**Kick-off: palm-sized toy quadcopter with propeller guards**

A toy importer that supplies supermarket chains wants a small radio-controlled quadcopter for children of eight and over, flown in living rooms. The chains review their range each year and drop toys that come back broken. Plan for 100,000 a year.

What it has to do:

- Fit ready to fly in a box compartment of 125 x 125 x 40 mm.
- Weigh 28 g if possible, and never over 35 g. There is no payload.
- Fly for 6.6 minutes of mixed play on a charge, at 3.7 V and 9 W on average. Rotors are rated at 36,500 rpm at full throttle.
- Still climb near the end of a charge.
- Push against a wall or ceiling at full throttle without a blade touching it.
- Survive falls from 1.5 m onto a wooden floor.
- Switch off a blocked rotor before anything burns.
- Show the child which end is the front.
- Let a parent change a propeller with a small screwdriver and see which one belongs where.

It works with our 2.4 GHz handset and our 5 V USB lead, which ends in a 2.0 x 0.6 mm barrel plug and gives 0.5 A. A charge takes an hour at most, and the rotors must not start while the lead is in. Rooms are 5 to 35 °C. EN 71-1 and EN 62115 apply.

We are a plastics moulder with a hand-assembly line. Our tools don't fill shell walls thinner than 0.9 mm, and the line works with small screwdrivers and hand presses.

The designer's answer:

## Loads from a living room

Heights z run from the top of the craft (0) down to its soles, as it lies on its back for assembly. The nose points to -y.

I expect about 32 g, so each rotor carries 8 g, or 0.078 N, in a hover. The blades should give about 64 g in all on a fresh cell, an estimate still to be tested. That is 0.16 N a rotor.

A fall from 1.5 m brings 0.032 x 9.81 x 1.5 = 0.47 J. This, not flight, is the structure's worst load.

## Rotors, guards and cell in 125 mm

| Choice | Taken | Alternative | Why it loses |
|---|---|---|---|
| Drive | 43 mm propellers directly on the motors | Geared 50 mm propellers; with the same gaps the craft is 2 x 50 + 24 = 124 mm wide | Ideal hover power falls by 1 - 43/50 = 14%, before gear losses and added mass. Eight gears would run among hair and carpet fibre |
| Protection | Cage over the rotors | Rim round them only | Lighter, but the spinners meet a ceiling first |
| Underside | Four separate guards | One frame | One broken rib would scrap the whole frame |
| Cell | Built in | Hatch in the belly | The cell has only 0.7 mm to each wall, and nobody asks to swap it in play |

Motors stand 51 mm apart, which leaves 8 mm between neighbouring blade circles. The rims reach 25.5 + 28.5 + 1 = 55 mm from the centre, so the craft is 110 mm wide. The soles lie at z = 36.2.

## A cage that bends

The cage and guards are polypropylene, which bends in a crash where a stiffer plastic would crack. Each dome has six spokes of 1.8 mm. The inner four meet in a cross over the canopy. Blade tips pass the nearest gusset at about 4 mm, and the spinners stop 2.1 mm short of the cage's hubs.

I estimate that 2 N on one hub closes that gap. Against a ceiling, about 59 g of thrust (after the cage's drag) less 32 g of weight leaves 0.26 N. All on one hub, it closes 0.26 / 2 x 2.1 = 0.3 mm. A fall onto a hub will reach the spinner: closing the gap takes only 2 / 2 x 2.1 = 2.1 mJ of its 470 mJ. So the domes must become stiffer and higher, for which the box leaves 3.8 mm, and the blow that shaft and motor can bear has to be worked out.

## Arms weakest at the lamps

Each arm is a box made by both ABS shells. A body screw ties them inboard of the lamp hole. An ear screw ties them beyond the motor and holds the guard's peg as well.

Take a 10 N push by hand at the outer rim, with no help from the rest of the cage. The lever to the lamp hole is 36.1 + 28.5 - 27 = 37.6 mm, so the moment is 376 N mm. With estimated section moduli of 7.5 mm³ (halves sliding) and 14.7 mm³ (halves locked), the stress is 50 or 26 MPa. ABS yields near 40 MPa, so the clamping matters. A fall is worse: stopping 0.47 J in 10 mm takes 47 N on average. On one outer rim alone that would break the arm, so the rest of the cage must share it. How much it takes isn't known, so the arm must become deeper and thicker-walled at the lamp hole, at some cost in mass. A springy stop peaks at twice its average, so at the 35 g limit the arm alone needs at least 2 x 47 x 35 / 32 x 37.6 / 40 = 97 mm³, over six times what it has when locked.

## Motor torque and a blocked rotor

The motors are bought coreless types, 6 x 15 mm with a 0.8 mm shaft. Full throttle draws 3.4 A in all. Each motor then gives 0.69 mN m/A x 0.85 A = 0.59 mN m, against an estimated 0.54 for the blades. The propeller runs on the motor's own bearings.

A blocked motor would draw 3.7 / (1.26 + 0.12) = 2.7 A. The controller holds each motor to 1.5 A and all four to 4 A, and stops them after 0.1 s at a motor's limit. Below about 1.5 / 2.7 = 56% throttle a blocked motor stays under that limit and isn't stopped, so the controller must also cut off a motor that draws too much for its throttle. The motor plugs bear 2.5 A and the cell's plug 4 A.

Each can is pressed into crush ribs in the canopy, 0.1 mm tight on the diameter. Ledges in the lower shell stand 0.3 mm behind it.

Only the last 1 mm of the propeller's bore grips, at 0.71 to 0.77 mm. I expect about 30 N of grip at 0.75 mm, and in proportion to the tightness 18 to 54 N over the band. That is enough for flight, but a pull of 54 N by hand isn't shown; if parents can't manage it, the band must shrink or the grip get shorter. One pip marks a clockwise propeller and its arm, two pips the other hand.

## Cell, board and leads

The cell holds 0.3 Ah x 3.7 V = 1.11 Wh. Play at 9 W for 0.11 h takes 0.99 Wh, or 89% of it.

The board is X-shaped and clamped between the shells by the body screws. Motor leads run inside the pods and in gutters beside the board's arms, to keyed plugs. The aerial is a quarter wave of wire under the canopy's crown.

The small switch carries only the regulator's 30 mA. With it off, resistors hold the motor transistors shut. The charging socket's break contact keeps the controller asleep while the lead is in.

A black dummy lens in the nose of the green body shows the heading. The red lamps in the arms glow until the cell is full.

## What each piece asks of its tool

At 100,000 a year, every plastic piece earns an injection mould.

| Piece | Material | Process | Demand on the shape |
|---|---|---|---|
| Canopy | ABS | Moulded | Opens at the seam; holders, windows and gills lie along the draw |
| Lower shell | ABS | Moulded | 0.9 mm walls; one slide for the nose vents |
| Cage | PP | Moulded | Parting follows the spokes' centre lines |
| Guards | PP | Moulded | Parting follows the ribs' centre lines |
| Feet | ABS | Moulded | Straight draw |
| Nose lens | ABS | Moulded | Splits along its axis to free the neck |
| Propellers | PA6 | Moulded | Twisted parting; ground core pin for the bore |
| Control board | FR4 | Etched, placed, reflowed | Flat outline and round holes |
| Cell pads and buffers | Foam | Die-cut | Plain rectangles with round corners |

Motors, cell, lamps, switch, connectors, label and 24 thread-forming screws are bought.

## Assembly on its back, and repair

1. Press the motors into the canopy; lay in the finished board and press in the lens.
2. Plug in the motors and cell; stick on the pads and lay the cell on them.
3. Close the lower shell with four body screws, then screw on the feet.
4. Fit the guards with four ear screws.
5. Press on the propellers, pips to pips.
6. Fit the cage with twelve rim screws, then the label.

Removing a propeller takes 3 mm of travel and the cage leaves 2.1 mm, so the cage comes off first. Four body and four ear screws free the lower shell for work on the cell. To change a motor, the cage and that motor's propeller must come off too.

## Check against the brief

| Target | Verdict |
|---|---|
| 125 x 125 x 40 mm | Met as drawn: 110 x 110 x 36.2 mm, which leaves 3.8 mm for higher domes |
| 28 g aim, 35 g limit | Aim missed, limit to be tested: about 32 g as drawn, by adding up the pieces, leaves only 3 g for the closer bars and the stronger arms and domes. The 0.9 mm shell walls cost mass |
| 6.6 minutes at 3.7 V, 9 W | To be tested: needs 89% of the cell as drawn, and more with the heavier cage and arms. At 35 g, if play power grows as in a hover, by (35/32)^1.5 = 1.14, it takes 1.14 x 0.99 = 1.13 Wh. The cell holds 1.11, so the changes may weigh 32 x (1.11/0.99)^(2/3) - 32 = 2.5 g at most |
| 36,500 rpm | To be tested; calculated for a fresh cell |
| Climb near the end of charge | To be tested: estimated thrust is 1.5 times the weight at 3.6 V as drawn, and less with the closer bars and heavier arms |
| Wall and ceiling | To be tested: the ceiling sum leaves 1.8 mm |
| Falls from 1.5 m | Missed as drawn, by the sum for one outer rim alone. To be tested with the stronger arms and domes: spinners and lamp holes are the weak places |
| Blocked rotor | Missed as drawn below about 56% throttle, where a blocked motor isn't stopped. To be tested once the cut-off also works there; above, the limit is 1.5 A, then off |
| Front visible | Met in the hand: black lens in the green nose. In flight to be tested, as the lens is only 4.4 mm across |
| Propeller change | To be tested: the pull by hand is an estimate, and twelve screws is slow. Pips show which goes where |
| Handset | To be tested with the aerial in place |
| Charge within an hour, rotors locked | To be tested: the break contact must hold the rotors, and 0.3 / 0.5 h = 36 minutes plus the taper |
| 5 to 35 °C | To be tested: charging is allowed from 3 to 44 °C at the cell, which may have to cool after play in a hot room. Flight time and climb need measuring at 5 °C too, as a cold cell gives less |
| EN 71-1, EN 62115 | Missed as drawn: a finger reaches the blades from above and below. To be tested with the closer bars |

The cage stops walls, not fingers. On its inner side the spokes stand 90° apart, which leaves about 26 mm between them at 20 mm radius. That saves mass and airflow, but a child's finger can reach a turning blade. From below it can too: the guards cover only the outer half of each rotor, and even there their ribs leave about 14 mm at 20 mm radius. The guards must reach round the inner half too, and cage and guards need bars close enough to keep a finger out from above and below; their spacing has to be worked out with a test finger, they will cost mass and thrust, and the safety test must judge them. The propeller's grip also depends on a 0.06 mm bore band, so bores need pin gauges.

The model below still has the open cage and guards, the low domes, the weak arms and the plain current limit, and release waits for all these changes. Then weigh the craft again, drop it from 1.5 m on one rim and on one hub, and rework the flight time and the climb at 3.6 V.

design.py (build123d, millimetres) builds the pieces and their assembly, and ends with product, the parts list, where each made piece names the folder of its shop programs. Its other words: bodies: what moves as one, the first standing still; joins: how the copies of a body hold; joints: a tree, each at 0 in the pose drawn; holds_by: the pair that keeps a setting, or hand, or load; stops: copies that meet at the end of a range; cables: drawn only; order: each copy with the way it comes from, and how far; show: about six seconds of the product at work; yearly: how many are made in a year; spec: the ratings, loads, sizes and flows of such a product; drives: what moves each axis; balances: it walks, flies, swims or balances; tolerances: datums, sizes and fits that matter, by piece. Part 1 of 2:

FILE: design.py
"""Caged mini quadcopter with four direct-drive rotors, lying on its back.

The cage stands on the floor, the feet point up, the nose points to -Y and the thrust acts toward -Z.
Pieces that belong to one motor pod have the motor's axis as Z and the way out along the arm as +X.
"""
import functools
import math

from build123d import *


# Layout
MOTOR_PITCH = 51
ARM = MOTOR_PITCH / math.sqrt(2)
ARM_ANGLES = (225, 315, 45, 135)  # front left, front right, rear right, rear left
SPINS = (1, -1, 1, -1)  # about +Z
BLADE_ANGLES = (24, 42, 20, 27)
RIM_Z = 10.6  # the guards lie on the cage here
SEAM_Z = 21  # the shells meet here
DRAFT = 1.5

# Thread-forming screws
SCREW_D, SCREW_HEAD_D, SCREW_HEAD_H = 1.2, 2.3, 1
SCREW_SHORT, SCREW_LONG = 5, 6
PILOT_D, SOFT_PILOT_D, CLEAR_D, COUNTERBORE_D = 0.95, 0.85, 1.4, 2.6  # pilots in ABS and in PP
PILOT_EXTRA = 0.6  # room under a screw's tip

# Cage
RIM_R, RIM_W, RIM_H = 28.5, 2, 3.5
NECK_W, NECK_H = 1.9, 2.6
NECK_R = MOTOR_PITCH / math.sqrt(2) - RIM_R
BOSS_R, BOSS_D = 27.7, 3.8
BOSS_ANGLES = (-90, 0, 90)
CAGE_BOSS_H, CAGE_BOSS_CONE = 1.9, 2.8
SPOKE_D = 1.8
SPOKE_ANGLES = (-90, -45, 0, 45, 90)
SPOKE_START, SPOKE_KNEE, SPOKE_END, SPOKE_BEND = 1.2, 26.1, 28.4, 8
CROSS_BEND, CROSS_D = 2.2, 3.4
GUSSET_T, GUSSET = 2.2, ((25.7, RIM_Z), (25.4, 3.1), (26.7, 4.7), (27.5, 6.6), (28, RIM_Z))  # fills the corner between a spoke and its boss
HUB_D, HUB_H, WEB_T, WEB_REACH = 3.8, 2, 1.3, 6

# Guards
GUARD_BOSS_H, RIM_SEAT_Z = 2.8, 12.2
RIB_D, RIB_Z, RIB_START, RIB_BEND = 1.5, 19.4, 5.6, 4.8
RIB_LONG = (24.6, 28.2)  # knee and end of the ribs that land on the rim
RIB_SHORT = (23, 26.4)  # of those that land on a boss
RIB_ANGLES = (-45, 45)
RIB_SKEWS = (-3.8, 0, 3.8)  # about each boss: the side ribs start from the collar's lugs
COLLAR_Z, COLLAR_R, COLLAR_END_D, COLLAR_GAP = 18.5, 6.3, 2.2, 0.3
LIP_W, LIP_H = 0.8, 0.9
LUG_R, LUG_ANGLE, LUG_D, LUG_H, LUG_HOLE = 6.4, 67, 2.9, 1.1, 1.1
PEG_D, PEG_H, PEG_GAP = 2.9, 1.8, 0.15  # stands in the ears of both shells
PEG_ROOT_D, PEG_ROOT_Z = 2.6, 17.5  # takes the ear screw's tip
PLAY = 0.1

# Level sections of the body: height, half width at the waist, reach of the tip's centre along the arm, tip radius.
# The first and last lie on the skin; those between draw it toward them, as the handles of a spline do.
CANOPY_SKIN = ((21, 13.6, 32, 2.6), (19.2, 13.5, 32, 2.55), (17.6, 13, 33, 1.4), (17.2, 11.6, 25, 0.7), (15.2, 9.6, 14, 1.8), (13.9, 6, 6, 2.6), (13.7, 2.4, 2, 1.4))
CANOPY_ROOM = ((21.4, 12.67, 32, 1.67), (19.5, 12.55, 32, 1.6), (18.3, 12.2, 32, 0.8), (18.1, 11, 24, 0.4), (16.1, 9.1, 13.4, 1.3), (14.9, 5.7, 5.8, 2.3), (14.7, 2.3, 2, 1.3))
HULL_SKIN = ((21, 13.6, 32, 2.6), (23.6, 13.5, 32, 2.55), (24.9, 12.6, 32, 2.1), (24.6, 11.6, 28, 1), (26.4, 9.9, 16, 1.3))
HULL_ROOM = ((20.6, 12.67, 32, 1.67), (23, 12.5, 32, 1.6), (24, 11.8, 31.5, 1.2), (23.7, 11, 27, 0.5), (25.5, 9.4, 15.4, 0.9))
WALL = 0.9

# Belly
BELLY_Z, BELLY_EDGE, BELLY_DRAFT = 33.2, 2.4, 1
BELLY_WAIST = (13.3, 13.5)  # half widths at the seam, across and along
BELLY_CORNERS, BELLY_CORNER_R = ((19.6, 17.2), (18.4, 16.6)), 4.6  # at the seam and at the top
VENT_W, VENT_PITCH, VENT_Z = 1.4, 3.5, (24.7, 28.7)
BODY_SCREW_R, BODY_SEAT_Z = 21.4, 23.7
BODY_BOSS_D, CANOPY_BOSS_D = 3.8, 2.8  # clamp the board between them
LAMP_R, LAMP_D, LAMP_H = 27, 3, 5
LAMP_PITCH, LAMP_LEAD, LAMP_STANDOFF, LAMP_DRAFT = 2.54, 0.5, 0.6, 3.2  # T-1 lamp with square leads
GILL_X, GILL_W, GILL_ANGLE = (8.3, 9.9, 11.5), 0.8, 22
LABEL_D, LABEL_T = 7.3, 0.2
VESTIGE_D, VESTIGE_H = 1.3, 0.1

# Pods, holders and feet
POD_D, POD_NECK_D, POD_END_D = 9.8, 8.8, 8.5
POD_SHOULDER_Z, POD_END_Z = (24, 25.4), 31.6
CHANNEL_X, CHANNEL_D, CHANNEL_BLEND = -4.1, 3.4, 1.2
WIRE_SLOT_W, WIRE_MOUTH_W, WIRE_MOUTH_Z = 1.5, 2.8, (23, 26)  # the slot's mouth gathers the motor's leads
FOOT_SPIGOT_D, FOOT_SPIGOT_H, FOOT_KEY_W, FOOT_KEY_X = 5.4, 1.4, 1.2, -4.2
FOOT_BOSS_D, FOOT_BOSS_Z = 2.6, 28.8  # takes the foot screw's tip
EAR_X, EAR_W, EAR_Z, EAR_SEAT_Z = 7.9, 5.2, 24.9, 23.8
CANOPY_EAR_T = 1.2  # lies in the guard's collar, so that the ear screw ties both halves of the arm
HOLDER_D, HOLDER_Z, HOLDER_COLLAR_Z = 9, 9.5, 18
WINDOW_W, WINDOW_Z, CAP_W, CAP_HOLE = 3.2, 15.3, 4.6, 2.6
SPIGOT_D, SPIGOT_H, SPIGOT_SLIT, SPIGOT_GAP = 7.6, 0.8, 1.1, 4  # two arcs centre the pod on its holder, and the inner one holds the motor's leads in its slit
FOOT_H, FOOT_TOP_D, FOOT_RECESS_D, FOOT_SEAT = 4.6, 6.5, 4.6, 2.6
FOOT_LUG_X, FOOT_LUG_D = -3.8, 2.3

# Coreless motor 6 x 15
MOTOR_D, MOTOR_L, MOTOR_Z = 6, 15, 10.5
SHAFT_D, SHAFT_OUT, MOTOR_NOSE_D, LEAD_D = 0.8, 4.5, 2.2, 0.5
MOTOR_BORE, MOTOR_END_PLAY = (6.02, 6.46), 0.3  # at the cap and at the seam; behind the can
MOTOR_SEAT_D, MOTOR_SEAT_L = 5.9, 7.5  # over four crush ribs
CRUSH_RIB_H, CRUSH_RIB_W, CRUSH_RIB_LEAD = 0.5, (0.36, 0.1), 1.2  # straight crest, drafted flanks

# Propellers
PROP_D, PROP_Z = 43, 9
PROP_PITCH, BLADE_MOST_ANGLE = 20, 30
PROP_HUB_D, PROP_HUB_H, PROP_SPINNER_H, BLADE_Z = 3.3, 3.4, 1.5, 1.9
PROP_BORE, PROP_BORE_DEPTH = 0.75, PROP_Z - MOTOR_Z + SHAFT_OUT  # the shaft bottoms before the hub meets the holder
PROP_GRIP, PROP_GUIDE_D = 1, 0.82  # only the bore's end grips, with about 30 N, and the rest guides
PROP_BORE_BAND = (-0.04, 0.02)  # the grip's limits, held by a ground core pin
BLADE_T = 0.68
BLADE_CAMBER = 0.06  # of the chord
AEROFOIL = ((0.44, 0.55), (0.3, 0.9), (0.15, 1), (-0.1, 0.92), (-0.3, 0.7), (-0.45, 0.38))  # share of the chord ahead of its middle, share of the thickness
BLADE_CHORDS = ((0.8, 2.2), (3, 3.9), (5.5, 5.2), (9, 5.6), (13, 5.2), (17, 4.5), (20, 3.8), (PROP_D / 2, 2.6))  # radius, chord
PIP_D, PIP_H, PIP_PITCH = 0.8, 0.25, 1.4  # one pip marks a clockwise propeller and its arm, two an anticlockwise one
BLADE_PIP_R, ARM_PIP_R, ARM_PIP_Z = 5.5, 29, (17.55, 17.3)

# Nose lens
LENS_D, LENS_H, LENS_Z, LENS_FRONT = 4.4, 1.1, 22, -13.75
LENS_NECK_D, LENS_NECK_L, LENS_FLANGE_W, LENS_FLANGE_T = 2.6, 1.35, 4, 1
LENS_KEY, LENS_PRESS = 1.7, 0.04  # the neck's square foot reaches so far from the axis, and is so tight in the canopy's notch

# Board
BOARD_T, BOARD_STAR = 0.8, (12.2, 28.3, 1.15)  # its arms leave a gutter on each side for a motor lead
BOARD_NOTCH_W, BOARD_NOTCH_Y = 5.4, -10.9  # clears the lens
AERIAL_PAD, AERIAL_D, AERIAL_CURL_R = (-1, -9.7), 0.5, 8.5
LAMP_HOLE, SOCKET_HOLE, AERIAL_HOLE = 0.9, 0.8, 0.6

# Power switch MSK-12C02, square to the tail's hollow wall, so that its lever stands 1.5 proud at both ends
SWITCH_AT, SWITCH_ANGLE, SWITCH_SIZE = (-5.9, 11.7), -15, (6.7, 2.6, 1.4)
SWITCH_TRAVEL, LEVER_W, LEVER_L, SWITCH_NOTCH = 1.5, 1.3, 3, (4.2, 1.6)
SWITCH_PINS, SWITCH_PIN_Y = (2.25, -0.75, -2.25), -1.7  # on, common, off
SWITCH_PEGS, SWITCH_PEG_D, SWITCH_PEG_HOLE = (-1.5, 1.5), 0.75, 0.9

# Charging socket for a 2.0 x 0.6 barrel plug, sunk into the board and held sideways by both shells
SOCKET_AT, SOCKET_SIZE, SOCKET_PLAY = (2.8, 10.7), (4, 6.5, 3.2), 0.15
SOCKET_BORE, SOCKET_PIN_D, SOCKET_DEEP = 2.1, 0.6, 5.5
SOCKET_LEGS = ((3.15, -2.3), (-3.15, -2.3), (3.15, -0.4), (-3.15, -0.4))  # centre pin, sleeve, break contact, sleeve

# Keyed plugs Molex Pico-EZmate, pressed in from above; their leads leave toward +Y, and pin 1 lies toward +X
PLUG_PITCH, PLUG_SPAN, PLUG_Z, PLUG_PRESS = 1.2, (-1.3, 2), (0.3, 1.55), 0.02
HEADER_SPAN, HEADER_H, HEADER_CHEEK = (-2, 2.5), 1.4, 0.6
MOTOR_PINS, MOTOR_HEADER_AT = 2, (9.6, 3.6)  # plus, minus
CELL_PINS, CELL_HEADER_AT = 5, (0, -5)  # two minus, thermistor, two plus
GUTTER = ((28.4, 1.47, 20.95), (25, 1.73, 21.25), (21.4, 2.32, 21.25))  # a lead's way along the arm: radius, offset, height

# Cell: 0.7 clear of each wall, with a tenth of its thickness free for swelling over the plugs
CELL_SIZE, CELL_STRIP, CELL_EDGE = (23, 22, 8.5), 1.5, 1  # the pouch, and the protection strip beyond it
CELL_LEAD_D, CELL_LEAD_PITCH = 0.7, 1.5
CELL_Z, CELL_END = BELLY_Z - WALL - CELL_SIZE[2], (CELL_SIZE[1] + CELL_STRIP) / 2
PAD_SIZE, PAD_CORNER = (4, 9, 3.8), 1  # squeezed by a quarter between board and cell
PAD_PLACES = ((-5.4, 2.3, 0), (5.4, 2.3, 0), (4.15, -9.15, 90))  # x, y, angle: each side of the cell's leads, and beside the aerial's joint
BUFFER_SIZE, BUFFER_Z = (14, 6, 1), 27.7  # one on each end of the cell

UP = (Align.CENTER, Align.CENTER, Align.MIN)
DOWN = (Align.CENTER, Align.CENTER, Align.MAX)
PODS = [Rot(0, 0, angle) * Pos(ARM, 0) for angle in ARM_ANGLES]
SWITCH_PLACE = Location((*SWITCH_AT, SEAM_Z), SWITCH_ANGLE)
MOTOR_HEADERS = [Location((x * MOTOR_HEADER_AT[0], y * MOTOR_HEADER_AT[1], SEAM_Z), 90 - 90 * y) for x, y in ((-1, -1), (1, -1), (1, 1), (-1, 1))]
CELL_HEADER = Location((*CELL_HEADER_AT, SEAM_Z))


def lean(height, angle=DRAFT):
    return height * math.tan(math.radians(angle))


def polar(radius, angle):
    return radius * math.cos(math.radians(angle)), radius * math.sin(math.radians(angle))


def on_arms(radius, z=0):
    return [Rot(0, 0, angle) * Pos(radius, 0, z) for angle in ARM_ANGLES]


def taper(d0, z0, d1, z1, x0=0, x1=None):
    """A drafted round post between two heights."""
    with BuildPart() as post:
        if x1 is None:
            with Locations((x0, 0, z0)):
                Cone(d0 / 2, d1 / 2, z1 - z0, align=UP)
        else:
            for d, x, z in ((d0, x0, z0), (d1, x1, z1)):
                with BuildSketch(Plane((x, 0, z))):
                    Circle(d / 2)
            loft()
    return post.part


def turned(*corners):
    """A solid of revolution about Z through (radius, height) corners."""
    with BuildPart() as solid:
        with BuildSketch(Plane.XZ):
            with BuildLine():
                Polyline(*corners, close=True)
            make_face()
        revolve()
    return solid.part


def keyhole(z, d, lug_d, lug_x):
    """A level section of a pod or a foot, blended into the round rib on its inner side."""
    lug, to_pod, to_lug = Vector(lug_x, 0), d / 2 + CHANNEL_BLEND, lug_d / 2 + CHANNEL_BLEND
    x = (to_pod ** 2 - to_lug ** 2 + lug_x ** 2) / (2 * lug_x)
    centres = [Vector(x, side * math.sqrt(to_pod ** 2 - x ** 2)) for side in (1, -1)]
    on_pod = [centre * (d / 2 / to_pod) for centre in centres]
    on_lug = [lug + (centre - lug) * (lug_d / 2 / to_lug) for centre in centres]
    with BuildSketch(Plane.XY.offset(z)) as section:
        with BuildLine():
            ThreePointArc(on_pod[1], (d / 2, 0), on_pod[0])
            RadiusArc(on_pod[0], on_lug[0], CHANNEL_BLEND)
            ThreePointArc(on_lug[0], (lug_x - lug_d / 2, 0), on_lug[1])
            RadiusArc(on_lug[1], on_pod[1], CHANNEL_BLEND)
        make_face()
    return section.sketch.face()


def pips(spin):
    return range(1 if spin > 0 else 2)


def star(z, waist, reach, tip):
    """A level section of the X-shaped body: four round tips joined by hollow sides."""
    centre, slope = reach / math.sqrt(2), math.pi / 4
    for _ in range(30):
        x, y = centre - tip * math.sin(slope), centre + tip * math.cos(slope)
        slope = math.atan((y - waist) / (0.525 * x))
    side = [(-x, y), (-0.3 * x, y - (y - waist) / 0.75), (0.3 * x, y - (y - waist) / 0.75), (x, y)]
    with BuildSketch(Plane.XY.offset(z)) as section:
        with BuildLine():
            for angle in (0, 90, 180, 270):
                turn = lambda point: Vector(point).rotate(Axis.Z, angle)
                Bezier(*map(turn, side))
                ThreePointArc(*map(turn, ((x, y), polar(reach + tip, 45), (y, x))))
        make_face()
    return section.sketch.face()


@functools.cache
def hull(rows, steps=12):
    n = len(rows) - 1
    blend = lambda t: [sum(math.comb(n, k) * t ** k * (1 - t) ** (n - k) * size for k, size in enumerate(sizes)) for sizes in zip(*rows)]
    with BuildPart() as body:
        loft([star(*blend(step / steps)) for step in range(steps + 1)])
    return body.part


def rod(corners, bends, d):
    """A round spoke in the XZ plane, bent at its corners."""
    with BuildPart() as spoke:
        path = bent_line(corners, bends)
        with BuildSketch(Plane(path @ 0, x_dir=(0, 0, 1), z_dir=path % 0)):
            Circle(d / 2)
        sweep(path=path)
    return spoke.part


def bent_line(corners, bends):
    with BuildLine(Plane.XZ) as line:
        FilletPolyline(*corners, radius=bends)
    return line.wire()


def rim_half(way):
    """Half the height of one lobe's rim, from boss to boss."""
    with BuildPart() as rim:
        with BuildSketch(Plane.XZ.rotated((0, 0, -90))):
            with Locations((RIM_R, RIM_Z)):
                Ellipse(RIM_W / 2, RIM_H / 2)
            with Locations((RIM_R, RIM_Z - way * RIM_H / 2)):
                Rectangle(2 * RIM_W, RIM_H, mode=Mode.SUBTRACT)
        revolve(revolution_arc=180)
    return rim.part


# Cage and guards

def spoke_corners(start=SPOKE_START):
    return [(start, HUB_H / 2), (SPOKE_KNEE, HUB_H / 2), (SPOKE_END, RIM_Z)]


def rib_corners(knee, end, start=RIB_START):
    return [(start, RIB_Z), (knee, RIB_Z), (end, RIM_Z)]


def past(corners, by=1):
    """The same corners with the last leg made longer."""
    before, last = map(Vector, corners[-2:])
    end = last + (last - before).normalized() * by
    return [*corners[:-1], (end.X, end.Y)]


def dome():
    """One lobe of the cage: hub, six spokes, rim and three screw bosses."""
    spoke = rod(past(spoke_corners()), SPOKE_BEND, SPOKE_D)
    inner = rod([*spoke_corners(), (ARM - CROSS_D / 2 + 0.6, RIM_Z)], [SPOKE_BEND, CROSS_BEND], SPOKE_D)
    foot_z = RIM_Z - CAGE_BOSS_H
    boss = turned((0, RIM_Z), (BOSS_D / 2, RIM_Z), (BOSS_D / 2 - 0.1, foot_z + 0.4), (BOSS_D / 2 - 0.35, foot_z), (1, foot_z - CAGE_BOSS_CONE), (0, foot_z - CAGE_BOSS_CONE))
    with BuildPart() as gusset:
        with BuildSketch(Plane.XZ):
            Polygon(*GUSSET, align=None)
        extrude(amount=GUSSET_T, both=True)
        with BuildSketch(Plane.XY.offset(RIM_Z)):
            Rectangle(3 * RIM_R, GUSSET_T)
        extrude(amount=-RIM_Z, taper=1, mode=Mode.INTERSECT)
    with BuildPart() as lobe:
        Cylinder(HUB_D / 2, HUB_H, align=UP)
        fillet(lobe.edges().filter_by(GeomType.CIRCLE), 0.4)
        with BuildSketch(Plane.XY.offset((HUB_H - WEB_T) / 2)) as web:
            with Locations([Rot(0, 0, angle) for angle in (*SPOKE_ANGLES, 180)]):
                Rectangle(WEB_REACH, 1, align=(Align.MIN, Align.CENTER))
            fillet(web.vertices().filter_by(lambda v: math.hypot(v.X, v.Y) < 1), 4.5)
            fillet(web.vertices().filter_by(lambda v: math.hypot(v.X, v.Y) < 2), 1.1)
        extrude(amount=WEB_T)
        with Locations([Rot(0, 0, angle) for angle in SPOKE_ANGLES]):
            add(spoke)
        split(bisect_by=Plane.XY.offset(RIM_Z), keep=Keep.BOTTOM)
        add(inner, rotation=(0, 0, 180))
        add(rim_half(-1))
        with Locations([Rot(0, 0, angle) * Pos(BOSS_R, 0) for angle in BOSS_ANGLES]):
            add(boss)
        with Locations([Rot(0, 0, angle) for angle in BOSS_ANGLES]):
            add(gusset.part)
    return lobe.part


def soft_pilot(seat, mouth):
    """The drafted pilot hole in PP for a short screw with its head on that seat."""
    floor = seat - SCREW_SHORT - PILOT_EXTRA
    slope = lean(mouth - floor, 0.6)
    return taper(SOFT_PILOT_D - slope, floor, SOFT_PILOT_D + slope, mouth)


def rim_screw_places(z):
    return [pod * Rot(0, 0, angle) * Pos(BOSS_R, 0, z) for pod in PODS for angle in BOSS_ANGLES]


@functools.cache
def make_cage():
    with BuildPart() as neck:
        with BuildSketch(Plane.XZ.rotated((0, 0, 225))):
            with Locations((NECK_R, RIM_Z)):
                Ellipse(NECK_H / 2, NECK_W / 2, rotation=90)
        revolve(revolution_arc=90)
    with BuildPart() as cross:  # the four inner spokes meet over the canopy
        with Locations((0, 0, RIM_Z)):
            Cylinder(CROSS_D / 2, HUB_H)
        fillet(cross.edges().filter_by(GeomType.CIRCLE), 0.4)
    with BuildPart() as cage:
        with Locations([Rot(0, 0, angle) * Pos(0, MOTOR_PITCH) for angle in (0, 90, 180, 270)]):
            add(neck.part)
        with Locations(rim_screw_places(RIM_Z)):
            Cylinder(BOSS_D / 2 + PLAY, NECK_H, align=UP, mode=Mode.SUBTRACT)  # seats of the guards' bosses
        with Locations(PODS):
            add(dome())
        add(cross.part)
        with Locations(rim_screw_places(0)):
            add(soft_pilot(RIM_SEAT_Z, RIM_Z), mode=Mode.SUBTRACT)
    return cage.part


def ear_outline(more):
    with BuildSketch() as ear:
        with Locations((EAR_X / 2, 0)):
            SlotCenterToCenter(EAR_X, EAR_W + 2 * more)
    return ear.sketch


@functools.cache
def make_guard():
    hug = POD_D / 2 + COLLAR_GAP
    with BuildSketch() as plate:
        Circle(COLLAR_R)
        add(ear_outline(PLAY + LIP_W))
        fillet(plate.vertices().filter_by(lambda v: 0 < v.X < EAR_X - 1), 1.8)
    with BuildSketch() as seat:
        Circle(COLLAR_R - LIP_W)
        add(ear_outline(PLAY))
        fillet(seat.vertices().filter_by(lambda v: 0 < v.X < EAR_X - 1), 1.8 + LIP_W)
    with BuildPart() as collar:
        with BuildSketch(Plane.XY.offset(COLLAR_Z)):
            add(plate.sketch)
            Rectangle(20, 20, align=(Align.MAX, Align.CENTER), mode=Mode.SUBTRACT)
            with Locations([(0, side * RIB_START) for side in (1, -1)]):
                Circle(COLLAR_END_D / 2)
        extrude(amount=SEAM_Z - COLLAR_Z)
        with BuildSketch(Plane.XY.offset(SEAM_Z)):  # the lip clocks the guard on the ear
            add(plate.sketch)
            add(seat.sketch, mode=Mode.SUBTRACT)
            Polygon((0, 0), polar(30, -LUG_ANGLE), polar(30, LUG_ANGLE), align=None, mode=Mode.INTERSECT)
        extrude(amount=LIP_H)
        with Locations([(*polar(LUG_R, side * LUG_ANGLE), COLLAR_Z) for side in (1, -1)]):
            Cylinder(LUG_D / 2, SEAM_Z + LUG_H - COLLAR_Z, align=UP)
        with Locations([(*polar(LUG_R, side * LUG_ANGLE), SEAM_Z + LUG_H) for side in (1, -1)]):
            Cylinder(LUG_HOLE / 2, 2, align=DOWN, mode=Mode.SUBTRACT)
        with Locations((0, 0, SEAM_Z)):
            Cylinder(hug, 10, mode=Mode.SUBTRACT)
        add(taper(PEG_ROOT_D - 0.2, PEG_ROOT_Z, PEG_ROOT_D, COLLAR_Z + 0.1, EAR_X))
    with BuildPart() as guard:
        with Locations([Rot(0, 0, angle) for angle in RIB_ANGLES]):
            add(rod(past(rib_corners(*RIB_LONG)), RIB_BEND, RIB_D))
        with Locations([Rot(0, 0, angle) * Pos(BOSS_R, 0) * Rot(0, 0, skew) * Pos(-BOSS_R, 0) for angle, skew in zip(BOSS_ANGLES, RIB_SKEWS)]):
            add(rod(past(rib_corners(*RIB_SHORT)), RIB_BEND, RIB_D))
        split(bisect_by=Plane.XY.offset(RIM_Z), keep=Keep.TOP)
        add(collar.part)
        with BuildSketch(Plane.XY.offset(SEAM_Z - CANOPY_EAR_T)):  # bed of the canopy's ear
            add(ear_outline(PLAY))
        extrude(amount=CANOPY_EAR_T + LIP_H, mode=Mode.SUBTRACT)
        add(taper(PEG_D, SEAM_Z - CANOPY_EAR_T, PEG_D - 0.2, SEAM_Z + PEG_H - PEG_GAP, EAR_X))
        add(rim_half(1))
        with Locations([Rot(0, 0, angle) * Pos(BOSS_R, 0) for angle in BOSS_ANGLES]):
            add(turned((0, RIM_Z), (BOSS_D / 2, RIM_Z), (BOSS_D / 2 - 0.05, RIM_Z + GUARD_BOSS_H - 0.15), (BOSS_D / 2 - 0.2, RIM_Z + GUARD_BOSS_H), (0, RIM_Z + GUARD_BOSS_H)))
            add(screw_hole(RIM_Z - 1, RIM_SEAT_Z, RIM_Z + GUARD_BOSS_H + 3), mode=Mode.SUBTRACT)
        with Locations((EAR_X, 0)):
            add(soft_pilot(EAR_SEAT_Z, SEAM_Z + PEG_H), mode=Mode.SUBTRACT)
    return guard.part


def screw_hole(bottom, seat, top):
    return turned((0, bottom), (CLEAR_D / 2 - 0.02, bottom), (CLEAR_D / 2 + 0.02, seat), (COUNTERBORE_D / 2, seat), (COUNTERBORE_D / 2 + lean(top - seat, 1), top), (0, top))


# Canopy

@functools.cache
def canopy_skin():
    """The canopy as a solid, with all that is sunk into it from outside."""
    with BuildPart() as holder:
        add(turned((0, HOLDER_Z), (HOLDER_D / 2 - lean(HOLDER_COLLAR_Z - HOLDER_Z, 1), HOLDER_Z), (HOLDER_D / 2, HOLDER_COLLAR_Z - 0.7),
                   (POD_D / 2 - lean(SEAM_Z - HOLDER_COLLAR_Z), HOLDER_COLLAR_Z), (POD_D / 2, SEAM_Z), (0, SEAM_Z)))
        fillet(holder.edges().group_by(Axis.Z)[0], 0.9)
        with BuildSketch(Plane.XY.offset(SEAM_Z)):
            add(ear_outline(0))
        extrude(amount=-CANOPY_EAR_T, taper=DRAFT)
        add(taper(PEG_D + 2 * PLAY, SEAM_Z - CANOPY_EAR_T, PEG_D + PLAY, SEAM_Z, EAR_X), mode=Mode.SUBTRACT)
        with BuildSketch(Plane.XY.offset(WINDOW_Z)):
            with PolarLocations(CAP_W / 2 + 2.3, 4, 45):
                Rectangle(4, WINDOW_W - 0.2)
        extrude(amount=HOLDER_Z - WINDOW_Z - 0.2, taper=-3, mode=Mode.SUBTRACT)
        with Locations((0, 0, HOLDER_Z)):
            Cone(CAP_HOLE / 2 + 0.05, CAP_HOLE / 2, MOTOR_Z - HOLDER_Z + 0.5, align=UP, mode=Mode.SUBTRACT)
    with BuildPart() as skin:
        add(hull(CANOPY_SKIN))
        with Locations(PODS):
            Cylinder(MOTOR_D / 2 + 0.5, 2 * SEAM_Z, align=UP, mode=Mode.SUBTRACT)
            add(holder.part)
        for angle, spin in zip(ARM_ANGLES, SPINS):
            with Locations([(*polar(ARM_PIP_R - k * PIP_PITCH, angle), ARM_PIP_Z[k] - PIP_H) for k in pips(spin)]):
                Cone(PIP_D / 2 - 0.1, PIP_D / 2, 3 * PIP_H, align=UP)
        with BuildSketch(Plane.XY.offset(SEAM_Z - 1.5)):
            for x in GILL_X:
                for side in (1, -1):
                    with Locations(Pos(side * x, -CANOPY_SKIN[0][1] - x * x / 42 + 0.55) * Rot(0, 0, -side * GILL_ANGLE)):
                        SlotOverall(2.6, GILL_W, rotation=90)
        extrude(amount=-5, taper=-1, mode=Mode.SUBTRACT)
    return skin.part


@functools.cache
def canopy_room():
    """What is hollow in the canopy, round its four screw bosses."""
    seat_z = SEAM_Z - BOARD_T
    floor_z = BODY_SEAT_Z - SCREW_LONG - PILOT_EXTRA
    with BuildPart() as rib:
        for z, crest, width in ((0, 0, CRUSH_RIB_W[0]), (MOTOR_SEAT_L, 0, CRUSH_RIB_W[1]), (MOTOR_SEAT_L + CRUSH_RIB_LEAD, 0.35, CRUSH_RIB_W[1])):
            with BuildSketch(Plane((MOTOR_SEAT_D / 2 + crest, 0, MOTOR_Z + z))):
                root = width / 2 + lean(CRUSH_RIB_H, 30)
                Polygon((0, width / 2), (0, -width / 2), (CRUSH_RIB_H, -root), (CRUSH_RIB_H, root), align=None)
        loft(ruled=True)
    with BuildPart() as bore:
        add(turned((0, MOTOR_Z), (MOTOR_BORE[0] / 2, MOTOR_Z), (MOTOR_BORE[1] / 2, SEAM_Z), (MOTOR_BORE[1] / 2, SEAM_Z + 0.5), (0, SEAM_Z + 0.5)))
        with PolarLocations(0, 4):
            add(rib.part, mode=Mode.SUBTRACT)
    with BuildPart() as room:
        add(hull(CANOPY_ROOM))
        with Locations(PODS):
            Cylinder(MOTOR_BORE[1] / 2 + WALL, 2 * SEAM_Z, align=UP, mode=Mode.SUBTRACT)
            add(bore.part)
        with Locations(on_arms(BODY_SCREW_R)):
            add(taper(CANOPY_BOSS_D + 0.2, seat_z - 5, CANOPY_BOSS_D, seat_z), mode=Mode.SUBTRACT)
            add(taper(PILOT_D - 0.03, floor_z, PILOT_D, seat_z + 0.3))
        with Locations((0, LENS_FRONT + LENS_NECK_L / 2, LENS_Z - LENS_KEY)):  # notch for the lens
            Box(LENS_NECK_D, 3, LENS_KEY, align=UP)
        with Locations((SOCKET_AT[0], SOCKET_AT[1] + SOCKET_SIZE[1] / 2 - 1, SEAM_Z)):  # notch for the socket
            Box(SOCKET_SIZE[0] + 2 * SOCKET_PLAY, 5, SOCKET_SIZE[2] + 2 * SOCKET_PLAY)
    return room.part


def holder_spigot():
    with BuildPart() as spigot:
        add(turned((MOTOR_BORE[1] / 2, SEAM_Z), (SPIGOT_D / 2, SEAM_Z), (SPIGOT_D / 2 - 0.02, SEAM_Z + SPIGOT_H - 0.3),
                   (SPIGOT_D / 2 - 0.25, SEAM_Z + SPIGOT_H), (MOTOR_BORE[1] / 2 + 0.02, SEAM_Z + SPIGOT_H)))
        with Locations((-SPIGOT_D / 2, 0, SEAM_Z)):
            Box(3, SPIGOT_SLIT, SPIGOT_H, align=UP, mode=Mode.SUBTRACT)
        with Locations((0, 0, SEAM_Z)):
            Box(SPIGOT_GAP, POD_D, SPIGOT_H, align=UP, mode=Mode.SUBTRACT)
    return spigot.part


@functools.cache
def make_canopy():
    with BuildPart() as canopy:
        add(canopy_skin())
        add(canopy_room(), mode=Mode.SUBTRACT)
        with Locations(PODS):
            add(holder_spigot())
    return canopy.part


# Lower shell

def belly(inset, bottom):
    """The cell's box with hollowed sides; with an inset, the room in it."""
    wx, wy = BELLY_WAIST
    with BuildPart() as box:
        for z, (cx, cy) in zip((bottom, BELLY_Z - inset), BELLY_CORNERS):
            with BuildSketch(Plane.XY.offset(z)) as section:
                with BuildLine():
                    for side in (1, -1):
                        ThreePointArc((-cx, side * cy), (0, side * wy), (cx, side * cy))
                        ThreePointArc((side * cx, -cy), (side * wx, 0), (side * cx, cy))
                make_face()
                fillet(section.vertices(), BELLY_CORNER_R)
                if less := inset + lean(z - SEAM_Z, BELLY_DRAFT):
                    offset(amount=-less)
        loft(ruled=True)
        fillet(box.edges().group_by(Axis.Z)[-1], BELLY_EDGE - inset)
    return box.part


def foot_spigot(more):
    """Spigot and key on a pod's end, or with play their socket in the foot."""
    with BuildPart() as spigot:
        with BuildSketch():
            with Locations((FOOT_KEY_X / 2, 0)):
                SlotOverall(2 * more - FOOT_KEY_X, FOOT_KEY_W + 2 * more)
        extrude(amount=FOOT_SPIGOT_H, taper=2)
        Cone(FOOT_SPIGOT_D / 2 + more, FOOT_SPIGOT_D / 2 + more - lean(FOOT_SPIGOT_H, 2), FOOT_SPIGOT_H, align=UP)
    return spigot.part


@functools.cache
def lower_skin():
    """The lower shell as a solid, with all that is sunk into it from the belly's side."""
    with BuildPart() as ear:
        with BuildSketch(Plane.XY.offset(SEAM_Z)):
            add(ear_outline(0))
        extrude(amount=EAR_Z - SEAM_Z, taper=DRAFT)
        fillet(ear.edges().group_by(Axis.Z)[-1], 0.5)
    with BuildPart() as pod:
        diameters = (POD_D, POD_D - 2 * lean(POD_SHOULDER_Z[0] - SEAM_Z), POD_NECK_D, POD_END_D)
        loft([keyhole(z, d, CHANNEL_D + 2 * lean(POD_END_Z - z), CHANNEL_X) for z, d in zip((SEAM_Z, *POD_SHOULDER_Z, POD_END_Z), diameters)], ruled=True)
        add(ear.part)
        with Locations((0, 0, POD_END_Z)):
            add(foot_spigot(0))
        add(taper(PILOT_D - 0.03, FOOT_BOSS_Z - 0.3, PILOT_D, POD_END_Z + FOOT_SPIGOT_H), mode=Mode.SUBTRACT)
        with Locations((EAR_X, 0)):
            add(screw_hole(SEAM_Z + PEG_H - 0.3, EAR_SEAT_Z, EAR_Z + 1), mode=Mode.SUBTRACT)
    with BuildPart() as skin:
        add(hull(HULL_SKIN))
        add(belly(0, SEAM_Z))
        with Locations(PODS):
            add(pod.part)
        with Locations(on_arms(BODY_SCREW_R)):
            add(screw_hole(SEAM_Z - 0.5, BODY_SEAT_Z, BELLY_Z), mode=Mode.SUBTRACT)
        with Locations(on_arms(LAMP_R)):
            add(taper(LAMP_D + 2 * PLAY, SEAM_Z + 1, LAMP_D + 2 * PLAY + 2 * lean(6, LAMP_DRAFT), SEAM_Z + 7), mode=Mode.SUBTRACT)
    return skin.part


@functools.cache
def lower_room():
    """What is hollow in the lower shell, round its bosses and ledges, with the notches at its seam."""
    below, roof = SEAM_Z - 0.5, POD_END_Z - WALL
    motor_end = MOTOR_Z + MOTOR_L + MOTOR_END_PLAY
    with BuildPart() as pod:
        add(turned((0, below), (SPIGOT_D / 2 + PLAY + 0.02, below), (POD_D / 2 - WALL - 0.1, POD_SHOULDER_Z[0] - 0.4), (POD_NECK_D / 2 - WALL, POD_SHOULDER_Z[1] - 0.3),
                   (POD_END_D / 2 - WALL, roof), (0, roof)))
        with BuildSketch(Plane.XY.offset(below)):
            with Locations((CHANNEL_X / 2 - 1, 0)):
                SlotCenterToCenter(-CHANNEL_X - 2, WIRE_SLOT_W + 0.3)
        extrude(amount=roof - 0.1 - below, taper=1)
        for z, width in zip((below, *WIRE_MOUTH_Z), (WIRE_MOUTH_W + 0.1, WIRE_MOUTH_W, WIRE_SLOT_W - 0.1)):
            with BuildSketch(Plane((CHANNEL_X + 0.7, 0, z))):
                Circle(width / 2)
        loft(ruled=True)
        with BuildSketch(Plane.XY.offset(motor_end)):  # three ledges behind the motor
            with Locations([Rot(0, 0, angle) * Pos(MOTOR_D / 2 + 0.4, 0) for angle in (0, 110, 250)]):
                Rectangle(2, 0.9)
        extrude(amount=roof + 0.5 - motor_end, taper=-1, mode=Mode.SUBTRACT)
        add(taper(FOOT_BOSS_D, FOOT_BOSS_Z, FOOT_BOSS_D + 0.1, roof + 0.5), mode=Mode.SUBTRACT)
        with Locations((EAR_X, 0)):
            add(taper(PEG_D + 2 * PLAY + 0.05, below, PEG_D + PLAY, SEAM_Z + PEG_H))
    with BuildPart() as room:
        add(hull(HULL_ROOM))
        add(belly(WALL, below))
        with Locations(PODS):
            add(pod.part)
        with Locations(on_arms(BODY_SCREW_R)):
            add(turned((0, SEAM_Z), (BODY_BOSS_D / 2, SEAM_Z), (COUNTERBORE_D / 2 + WALL, BODY_SEAT_Z - 0.3), (COUNTERBORE_D / 2 + WALL + 0.15, BODY_SEAT_Z + 5), (0, BODY_SEAT_Z + 5)),
                mode=Mode.SUBTRACT)
        with BuildSketch(Plane.XZ.offset(BELLY_WAIST[1] - 2)):  # notch for the lens, flared toward the seam
            with Locations((0, LENS_Z)):
                Circle(LENS_NECK_D / 2 + LENS_PRESS)
            with Locations((0, below)):
                Trapezoid(LENS_NECK_D + 6 * PLAY, LENS_Z - below, 80, align=(Align.CENTER, Align.MIN))
        extrude(amount=4)
        socket_notch = (SOCKET_SIZE[0] + 2 * SOCKET_PLAY, SOCKET_SIZE[2] / 2 + SOCKET_PLAY)
        for place, (width, height) in ((SWITCH_PLACE, SWITCH_NOTCH), (Pos(*SOCKET_AT, SEAM_Z), socket_notch)):
            with BuildSketch(Plane(place * Pos(0, 0, below - SEAM_Z) * Rot(90, 0, 0))):
                Trapezoid(width + 2 * lean(height + 0.5, 2), height + 0.5, 88, align=(Align.CENTER, Align.MIN))
            extrude(amount=-5)
    return room.part


def vents(length):
    with BuildPart() as slots:
        with BuildSketch(Plane.XZ.offset(BELLY_WAIST[1] - 1.6)):
            with Locations((0, sum(VENT_Z) / 2)), GridLocations(VENT_PITCH, 0, 3, 1):
                RectangleRounded(VENT_W - 0.05, VENT_Z[1] - VENT_Z[0], 0.5)
        extrude(amount=length, taper=-1)
    return slots.part


@functools.cache
def make_lower_shell():
    with BuildPart() as shell:
        add(lower_skin())
        add(lower_room(), mode=Mode.SUBTRACT)
        add(vents(4), mode=Mode.SUBTRACT)
    return shell.part


def make_foot():
    with BuildPart() as foot:
        loft([keyhole(0, POD_END_D, CHANNEL_D, CHANNEL_X), keyhole(FOOT_H, FOOT_TOP_D, FOOT_LUG_D, FOOT_LUG_X)], ruled=True)
        fillet(foot.edges().group_by(Axis.Z)[-1], 0.45)
        add(foot_spigot(PLAY), mode=Mode.SUBTRACT)
        add(taper(FOOT_RECESS_D - 0.2, FOOT_SEAT, FOOT_RECESS_D, FOOT_H), mode=Mode.SUBTRACT)
        Hole(CLEAR_D / 2)
    return foot.part


def make_nose_lens():
    """A dummy lens along Z; the square foot of its neck is pressed into the canopy's notch, and the lower shell closes over it."""
    neck_r = (LENS_NECK_D + LENS_PRESS) / 2
    with BuildPart() as lens:
        Cylinder(LENS_D / 2, LENS_H, align=UP)
        fillet(lens.edges().group_by(Axis.Z)[-1], 0.35)
        with BuildSketch():
            Circle(neck_r)
            Rectangle(2 * neck_r, LENS_KEY, align=(Align.CENTER, Align.MAX))
        extrude(amount=-LENS_NECK_L)
        with BuildSketch(Plane((0, -LENS_KEY, -LENS_NECK_L))):
            Rectangle(LENS_FLANGE_W, LENS_KEY + neck_r, align=(Align.CENTER, Align.MIN))
        extrude(amount=-LENS_FLANGE_T)
        with Locations((0, 0, LENS_H)):
            Cone(1.1, 1.4, 0.4, align=DOWN, mode=Mode.SUBTRACT)
        with Locations((0, 0, LENS_H - 1.7)):
            Sphere(1.6, arc_size1=50, align=None)
    return lens.part


# Propellers

def blade_angle(radius):
    return min(BLADE_MOST_ANGLE, math.degrees(math.atan(PROP_PITCH / (2 * math.pi * radius))))


def on_blade(spin, radius, chord, share, off=0):
    """A point (y, z) of a blade's section, off its cambered middle line, which bulges toward the thrust."""
    return Vector(spin * share * chord, off + BLADE_CAMBER * chord * (4 * share ** 2 - 0.5)).rotate(Axis.Z, -spin * blade_angle(radius))


def propeller(spin):
    """Two twisted, cambered blades that blow toward +Z when they turn that way about +Z; the hub's open end lies on z = 0."""
    outline = [*AEROFOIL[2:], (-0.5, 0), *((share, -thick) for share, thick in reversed(AEROFOIL)), (0.5, 0), *AEROFOIL[:2]]
    with BuildPart() as blade:
        for radius, chord in BLADE_CHORDS:
            with BuildSketch(Plane((radius, 0, -BLADE_Z), x_dir=(0, 1, 0), z_dir=(1, 0, 0))):
                with BuildLine():
                    points = [on_blade(spin, radius, chord, share, thick * BLADE_T / 2) for share, thick in outline]
                    add(Edge.make_spline(points, periodic=True, parameters=list(range(len(points) + 1))))
                make_face()
        loft()
        with Locations([(BLADE_PIP_R + k * PIP_PITCH, 0, -BLADE_Z - BLADE_T / 2) for k in pips(spin)]):
            Cone(PIP_D / 2 - 0.1, PIP_D / 2, BLADE_T / 2 + PIP_H, align=DOWN)
    with BuildPart() as prop:
        with BuildSketch(Plane.XZ):
            with BuildLine():
                Polyline((0, -PROP_HUB_H - PROP_SPINNER_H), (0, -PROP_BORE_DEPTH), (PROP_BORE / 2, -PROP_BORE_DEPTH), (PROP_BORE / 2, PROP_GRIP - PROP_BORE_DEPTH),
                         (PROP_GUIDE_D / 2, PROP_GRIP - PROP_BORE_DEPTH + 0.15), (PROP_GUIDE_D / 2, -0.3), (PROP_GUIDE_D / 2 + 0.3, 0),
                         (PROP_HUB_D / 2 - 0.05, 0), (PROP_HUB_D / 2, -BLADE_Z), (PROP_HUB_D / 2 - 0.1, -PROP_HUB_H))
                TangentArc((PROP_HUB_D / 2 - 0.1, -PROP_HUB_H), (0, -PROP_HUB_H - PROP_SPINNER_H), tangent=(-0.15, -1))
            make_face()
        revolve()
        with PolarLocations(0, 2):
            add(blade.part)
    return prop.part


def make_propeller_cw():
    """Turns clockwise, seen from above in flight."""
    return propeller(1)


def make_propeller_ccw():
    return propeller(-1)


# Electrics

def seen(point):
    """A place in the craft as the board has it: its component side faces the canopy, so X runs the other way."""
    x, y = tuple(point)[:2]
    return -x, y


def switch_point(x, y=0):
    return seen((SWITCH_PLACE * Pos(x, y)).position)


def board_outline():
    with BuildSketch() as outline:
        add(star(0, *BOARD_STAR))
        with Locations((0, BOARD_NOTCH_Y)):
            RectangleRounded(BOARD_NOTCH_W, 4, 0.6, align=(Align.CENTER, Align.MAX), mode=Mode.SUBTRACT)
        with Locations(seen(SOCKET_AT)):
            RectangleRounded(SOCKET_SIZE[0] + 2 * PLAY, SOCKET_SIZE[1] + 2 * PLAY, 0.5, mode=Mode.SUBTRACT)
    return outline.sketch


def make_control_board():
    """The bare board, with its component side toward +Z."""
    with BuildPart() as board:
        extrude(board_outline(), amount=BOARD_T, dir=(0, 0, 1))
        with Locations(on_arms(BODY_SCREW_R)):
            Hole(CLEAR_D / 2)
        with Locations(on_arms(LAMP_R - LAMP_PITCH / 2) + on_arms(LAMP_R + LAMP_PITCH / 2)):
            Hole(LAMP_HOLE / 2)
        with Locations([seen(Vector(SOCKET_AT) + leg) for leg in SOCKET_LEGS]):
            Hole(SOCKET_HOLE / 2)
        with Locations([switch_point(x) for x in SWITCH_PEGS]):
            Hole(SWITCH_PEG_HOLE / 2)
        with Locations(seen(AERIAL_PAD)):
            Hole(AERIAL_HOLE / 2)
    return board.part


def foam(length, width, thickness):
    with BuildPart() as pad:
        with BuildSketch():
            RectangleRounded(length, width, PAD_CORNER)
        extrude(amount=thickness)
    return pad.part


def make_cell_pad():
    return foam(*PAD_SIZE)


def make_cell_buffer():
    return foam(*BUFFER_SIZE)


def make_cell():
    width, length, thick = CELL_SIZE
    with BuildPart() as cell:
        with Locations((0, -CELL_STRIP / 2)):
            Box(width, length, thick, align=UP)
        fillet(cell.edges(), CELL_EDGE)
        with Locations((0, CELL_END - CELL_STRIP, thick / 2)):
            Box(width - 3, 2 * CELL_STRIP, thick / 2)  # protection strip under tape
    return cell.part


def plug_outline(pins, more):
    """A plug from above, with its key on one side."""
    width = pins * PLUG_PITCH + 0.6 + more
    with BuildSketch() as outline:
        with Locations((0, sum(PLUG_SPAN) / 2)):
            Rectangle(width, PLUG_SPAN[1] - PLUG_SPAN[0] + more)
        with Locations((width / 2, PLUG_SPAN[0] + 0.7)):
            Rectangle(0.6, 0.6 + more)
    return outline.sketch


def header(pins):
    with BuildPart() as socket:
        with Locations((0, sum(HEADER_SPAN) / 2)):
            Box(pins * PLUG_PITCH + 0.6 + 2 * HEADER_CHEEK, HEADER_SPAN[1] - HEADER_SPAN[0], HEADER_H, align=UP)
        with BuildSketch(Plane.XY.offset(PLUG_Z[0])):
            add(plug_outline(pins, 0))
        extrude(amount=HEADER_H, mode=Mode.SUBTRACT)
        with Locations((0, HEADER_SPAN[1], PLUG_Z[0] + 0.2)):
            Box(pins * PLUG_PITCH, 2, HEADER_H, align=UP, mode=Mode.SUBTRACT)  # the leads' way out
    return socket.part


def plug(pins):
    with BuildPart() as housing:
        with BuildSketch(Plane.XY.offset(PLUG_Z[0])):
            add(plug_outline(pins, PLUG_PRESS))
        extrude(amount=PLUG_Z[1] - PLUG_Z[0])
        chamfer(housing.edges().group_by(Axis.Z)[0], 0.1)
    return housing.part


def make_motor_socket():
    return header(MOTOR_PINS)


def make_motor_plug():
    return plug(MOTOR_PINS)


def make_cell_socket():
    return header(CELL_PINS)


def make_cell_plug():
    return plug(CELL_PINS)


def make_motor_can():
    with BuildPart() as can:
        Cylinder(MOTOR_D / 2, MOTOR_L, align=DOWN)
        fillet(can.edges().group_by(Axis.Z)[-1], 0.4)
        Cylinder(MOTOR_NOSE_D / 2, 0.5, align=UP)
        with Locations((0, 0, -MOTOR_L)):
            Cylinder(MOTOR_D / 2 - 0.5, 0.8, mode=Mode.SUBTRACT)  # the brush cap lies inside the rim
        with Locations((0, 0, 0.5)):
            Hole(SHAFT_D / 2 + 0.03, MOTOR_L - 1.5)
    return can.part


def make_motor_shaft():
    with BuildPart() as shaft:
        with Locations((0, 0, SHAFT_OUT)):
            Cylinder(SHAFT_D / 2, SHAFT_OUT + MOTOR_L - 3, align=DOWN)
        chamfer(shaft.edges().group_by(Axis.Z)[-1], 0.1)
    return shaft.part


def make_lamp():
    """A 3 mm LED without flange, standing off the board on the stops of its leads."""
    with BuildPart() as lamp:
        with Locations((0, 0, LAMP_STANDOFF)):
            Cylinder(LAMP_D / 2, LAMP_H, align=UP)
        fillet(lamp.edges().group_by(Axis.Z)[-1], LAMP_D / 2 - 0.05)
        with GridLocations(LAMP_PITCH, 0, 2, 1):
            Box(LAMP_LEAD, LAMP_HOLE + 0.3, LAMP_STANDOFF + 0.2, align=UP)
            Box(LAMP_LEAD, LAMP_LEAD, BOARD_T + 0.5, align=DOWN)
    return lamp.part


def make_switch_body():
    with BuildPart() as body:
        Box(*SWITCH_SIZE, align=UP)
        with Locations((0, 0.5, 0.2)):
            Box(LEVER_W + SWITCH_TRAVEL, SWITCH_SIZE[1], SWITCH_SIZE[2] - 0.4, align=UP, mode=Mode.SUBTRACT)
        with Locations([(x, SWITCH_PIN_Y) for x in SWITCH_PINS]):
            Box(0.4, 1, 0.15, align=UP)
        with Locations([(x, 0) for x in SWITCH_PEGS]):
            Cylinder(SWITCH_PEG_D / 2, 0.5, align=DOWN)
    return body.part


def make_switch_slider():
    with BuildPart() as slider:
        with Locations((0, 0.55 - SWITCH_SIZE[1] / 2, 0.25)):
            Box(LEVER_W, SWITCH_SIZE[1] - 0.55 + LEVER_L, SWITCH_SIZE[2] - 0.5, align=(Align.CENTER, Align.MIN, Align.MIN))
    return slider.part


def make_charge_socket():
    """Its axis lies in the board's face, and its mouth is toward +Y."""
    width, depth, height = SOCKET_SIZE
    with BuildPart() as socket:
        Box(width, depth, height)
        fillet(socket.edges().filter_by(Axis.Z).group_by(Axis.Y)[0], 0.5)
        with Locations(Location((0, depth / 2, 0), (-90, 0, 0))):
            CounterSinkHole(SOCKET_BORE / 2, SOCKET_BORE / 2 + 0.3, SOCKET_DEEP, 90)
            with Locations((0, 0, -1)):
                Cylinder(SOCKET_PIN_D / 2, SOCKET_DEEP - 1, align=DOWN)
        for x, y in SOCKET_LEGS:
            with Locations((x - math.copysign(0.6, x), y)):
                Box(1.45, 0.6, 0.25, align=UP)
            with Locations((x, y)):
                Box(0.25, 0.6, BOARD_T + 0.4, align=DOWN)
    return socket.part


def make_label():
    with BuildPart() as label:
        Cylinder(LABEL_D / 2, LABEL_T, align=UP)
        Cylinder(VESTIGE_D / 2, VESTIGE_H, align=UP, mode=Mode.SUBTRACT)
    return label.part


def tapping_screw(length):
    with BuildPart() as screw:
        Cylinder(SCREW_HEAD_D / 2, SCREW_HEAD_H, align=UP)
        fillet(screw.edges().group_by(Axis.Z)[-1], 0.45)
        add(turned((0, 0), (SCREW_D / 2, 0), (SCREW_D / 2, 0.8 * SCREW_D - length), (0.12, -length), (0, -length)))
        for plane in (Plane.XZ, Plane.YZ):  # cross recess
            with BuildSketch(plane):
                Polygon((-0.85, SCREW_HEAD_H), (-0.25, 0.25), (0.25, 0.25), (0.85, SCREW_HEAD_H), align=None)
            extrude(amount=0.18, both=True, mode=Mode.SUBTRACT)
    return screw.part


def make_short_screw():
    return tapping_screw(SCREW_SHORT)


def make_long_screw():
    return tapping_screw(SCREW_LONG)

if __name__ == "__main__":
    guard, foot, lamp, can, shaft = make_guard(), make_foot(), make_lamp(), make_motor_can(), make_motor_shaft()
    short_screw, long_screw, cw, ccw = make_short_screw(), make_long_screw(), make_propeller_cw(), make_propeller_ccw()
    pad, buffer, motor_socket, motor_plug = make_cell_pad(), make_cell_buffer(), make_motor_socket(), make_motor_plug()
    motors = [pod * Location((0, 0, MOTOR_Z), (180, 0, 0)) for pod in PODS]
    rotors = [Location((*polar(ARM, arm), PROP_Z), blade) for arm, blade in zip(ARM_ANGLES, BLADE_ANGLES)]
    assembly = Compound(children=[
        Location() * make_canopy(),  # Canopy-1
        Location() * make_lower_shell(),  # Lower shell-1
        Location() * make_cage(),  # Cage-1
        *[pod * guard for pod in PODS],  # Guard
        *[pod * Pos(0, 0, POD_END_Z) * foot for pod in PODS],  # Foot
        Location((0, LENS_FRONT, LENS_Z), (90, 0, 0)) * make_nose_lens(),  # Nose lens-1
        *[place * can for place in motors[0::2]],  # Motor CW
        *[place * can for place in motors[1::2]],  # Motor CCW
        *[place * shaft for place in motors[0::2]],  # Motor shaft CW
        *[place * shaft for place in motors[1::2]],  # Motor shaft CCW
        *[place * cw for place in rotors[0::2]],  # Propeller CW
        *[place * ccw for place in rotors[1::2]],  # Propeller CCW
        Location((0, 0, SEAM_Z), (0, 180, 0)) * make_control_board(),  # Control board-1
        *[place * lamp for place in on_arms(LAMP_R, SEAM_Z)],  # Arm LED
        SWITCH_PLACE * make_switch_body(),  # Power switch-1
        SWITCH_PLACE * Pos(-SWITCH_TRAVEL / 2, 0) * make_switch_slider(),  # Switch slider-1
        Location((*SOCKET_AT, SEAM_Z)) * make_charge_socket(),  # Charge socket-1
        Location((0, 0, CELL_Z)) * make_cell(),  # Cell-1
        *[Location((x, y, SEAM_Z), angle) * pad for x, y, angle in PAD_PLACES],  # Cell pad
        *[Location((0, end * CELL_END, BUFFER_Z), (-90 * end, 0, 0)) * buffer for end in (-1, 1)],  # Cell buffer
        CELL_HEADER * make_cell_socket(),  # Cell socket-1
        CELL_HEADER * make_cell_plug(),  # Cell plug-1
        *[place * motor_socket for place in MOTOR_HEADERS],  # Motor socket
        *[place * motor_plug for place in MOTOR_HEADERS],  # Motor plug
        Location((0, 0, BELLY_Z)) * make_label(),  # Label-1
        *[place * long_screw for place in on_arms(BODY_SCREW_R, BODY_SEAT_Z)],  # Body screw
        *[pod * Pos(0, 0, POD_END_Z + FOOT_SEAT) * short_screw for pod in PODS],  # Foot screw
        *[pod * Pos(EAR_X, 0, EAR_SEAT_Z) * short_screw for pod in PODS],  # Ear screw
        *[place * short_screw for place in rim_screw_places(RIM_SEAT_Z)],  # Rim screw
    ])


def copies(name, count=4):
    return [f"{name}-{k + 1}" for k in range(count)]


def placed(place, way):
    return [((place * Pos(point)).position, (Rot(place.orientation) * Pos(heading)).position) for point, heading in way]


def cable(d, colour, way):
    return {"d": d, "finish": f"{colour} pvc", "through": [["frame", list(point), list(heading)] for point, heading in way]}


def into_plug(place, x):
    z = sum(PLUG_Z) / 2
    return placed(place, [((x, HEADER_SPAN[1] + 0.5, z), (0, -1, 0)), ((x, PLUG_SPAN[1] - 0.3, z), (0, -1, 0))])


def motor_lead(pod, socket, side, colour):
    """Out of the brush cap, down the can and through the spigot's slit, along the gutter beside the board's arm, and up to its plug."""
    rear, run, bend, y, low = MOTOR_Z + MOTOR_L, -MOTOR_D / 2 - LEAD_D, 3.5 * LEAD_D, side * SPIGOT_SLIT / 4, GUTTER[0][2]
    loop = [((0, side * MOTOR_D / 5, rear - 0.4), (0, 0, 1)), ((0, side * MOTOR_D / 5, rear + 0.6), (0, 0, 1)),
            ((run / 2, side * 0.75, rear + 0.6 - run / 2), (-1, -side * 0.3, 0)), ((run, y, rear + 0.6), (0, 0, -1)),
            ((run, y, low + bend), (0, 0, -1)), ((run - bend, side * 0.6, low), (-1, side * 0.45, -0.1))]
    gutter = [((radius - ARM, side * across, z), (-1, side * 0.04 * 2 ** k, 0)) for k, (radius, across, z) in enumerate(GUTTER)]
    rise = [((18.6 - ARM, side * 2.3, SEAM_Z + LEAD_D), (-1, -side * 0.4, 0.1))]
    return cable(LEAD_D, colour, placed(pod, loop + gutter + rise) + into_plug(socket, -side * PLUG_PITCH / 2))


def cell_lead(pin, colour):
    """From the protection strip along the lane between the pads to its plug, which goes in while the cell stands on its tail."""
    share, y, bend = (CELL_PINS - 1) / 2 - pin, CELL_END - CELL_STRIP + 0.6, 3 * CELL_LEAD_D + 0.1
    x, z = share * CELL_LEAD_PITCH, CELL_Z - 0.7
    way = [((x, y, CELL_Z + CELL_SIZE[2] / 4 + 0.3), (0, 0, -1)), ((x, y, z + bend), (0, 0, -1)), ((x, y - bend, z), (0, -1, 0)),
           ((x, SOCKET_AT[1] - SOCKET_SIZE[1] / 2, z), (0, -1, 0)), ((share * PLUG_PITCH, 1, SEAM_Z + sum(PLUG_Z) / 2), (0, -1, 0))]
    return cable(CELL_LEAD_D, colour, way + into_plug(CELL_HEADER, share * PLUG_PITCH))


def aerial():
    """A quarter wave of wire, curled under the canopy's crown."""
    z = SEAM_Z - BOARD_T - 2.4
    curl = [((*polar(AERIAL_CURL_R, angle), z), (*polar(1, angle + 90), 0)) for angle in (-60, -15, 30, 75, 120)]
    return cable(AERIAL_D, "white", [((*AERIAL_PAD, SEAM_Z - BOARD_T), (0, 0, -1)), *curl])


ROTORS = ("front left rotor", "front right rotor", "rear right rotor", "rear left rotor")
HANDS = ("CW-1", "CCW-1", "CW-2", "CCW-2")
LEAD_COLOURS = {1: ("red", "blue"), -1: ("white", "black")}  # plus, minus
FULL_RPM = 36500  # on a fresh cell
GREEN = "#8cec1e plastic"
MOTOR = "coreless motor 6 x 15, shaft 0.8, 3.7 V, 50000 rpm"
SWITCH = "slide switch SPDT MSK-12C02, 50 mA, 1.5 mm travel, 3 mm lever, with detent"
SHORT = {"bought": f"TAPPING {SCREW_D}x{SCREW_SHORT}", "finish": "nickel"}

product = {
    "name": "Mini quadcopter with propeller cage (toy drone)",
    "yearly": 100000,
    "pieces": {
        "Canopy": {"folder": "canopy", "material": "ABS", "finish": GREEN},
        "Lower shell": {"folder": "lower_shell", "material": "ABS", "finish": GREEN},
        "Cage": {"folder": "cage", "material": "PP", "finish": GREEN},
        "Guard": {"folder": "guard", "material": "PP", "finish": GREEN},
        "Foot": {"folder": "foot", "material": "ABS", "finish": "black plastic"},
        "Nose lens": {"folder": "nose_lens", "material": "ABS", "finish": "black plastic"},
        "Propeller CW": {"folder": "propeller_cw", "material": "PA6", "finish": "white plastic"},
        "Propeller CCW": {"folder": "propeller_ccw", "material": "PA6", "finish": "white plastic"},
        "Control board": {"folder": "control_board", "material": "FR4", "finish": "green"},
        "Cell pad": {"folder": "cell_pad", "material": "foam", "finish": "dark grey foam"},
        "Cell buffer": {"folder": "cell_buffer", "material": "foam", "finish": "white foam"},
        "Motor CW": {"bought": MOTOR + ", clockwise", "material": "steel, nickel plated", "finish": "nickel", "grams": 1.6},
        "Motor shaft CW": {"bought": MOTOR + ", clockwise", "material": "stainless steel", "finish": "steel", "grams": 0.09},
        "Motor CCW": {"bought": MOTOR + ", anticlockwise", "material": "steel, nickel plated", "finish": "nickel", "grams": 1.6},
        "Motor shaft CCW": {"bought": MOTOR + ", anticlockwise", "material": "stainless steel", "finish": "steel", "grams": 0.09},
        "Cell": {"bought": "lithium polymer pouch cell 852322, 3.7 V, 0.3 Ah, 25C, 23.5 long with its protection board and 10k NTC thermistor, five leads",
                 "material": "foil pouch, lithium polymer", "finish": "silver foil", "grams": 8},
        "Arm LED": {"bought": "flangeless LED lamp 3 mm, water clear, 20 mA", "material": "epoxy", "finish": "clear", "grams": 0.06},
        "Power switch": {"bought": SWITCH, "material": "steel", "finish": "nickel", "grams": 0.07},
        "Switch slider": {"bought": SWITCH, "material": "PA6", "finish": "black plastic", "grams": 0.01},
        "Charge socket": {"bought": "DC barrel socket 2.0 x 0.6, mid-mount, with break contact and four solder legs, 1 A, 5000 matings",
                          "material": "PA6", "finish": "black plastic", "grams": 0.15},
        "Motor socket": {"bought": "board socket Molex Pico-EZmate 78171-0002, 2 pins, 1.2 pitch, 2.5 A", "material": "PA6", "finish": "black plastic", "grams": 0.03},
        "Motor plug": {"bought": "keyed plug Molex Pico-EZmate 78172-0002, 2 pins, crimped on its leads, 2.5 A", "material": "PA6", "finish": "white plastic", "grams": 0.02},
        "Cell socket": {"bought": "board socket Molex Pico-EZmate 78171-0005, 5 pins, 1.2 pitch, 4 A on two pins a pole",
                        "material": "PA6", "finish": "black plastic", "grams": 0.05},
        "Cell plug": {"bought": "keyed plug Molex Pico-EZmate 78172-0005, 5 pins, crimped on its leads, 4 A on two pins a pole",
                      "material": "PA6", "finish": "white plastic", "grams": 0.04},
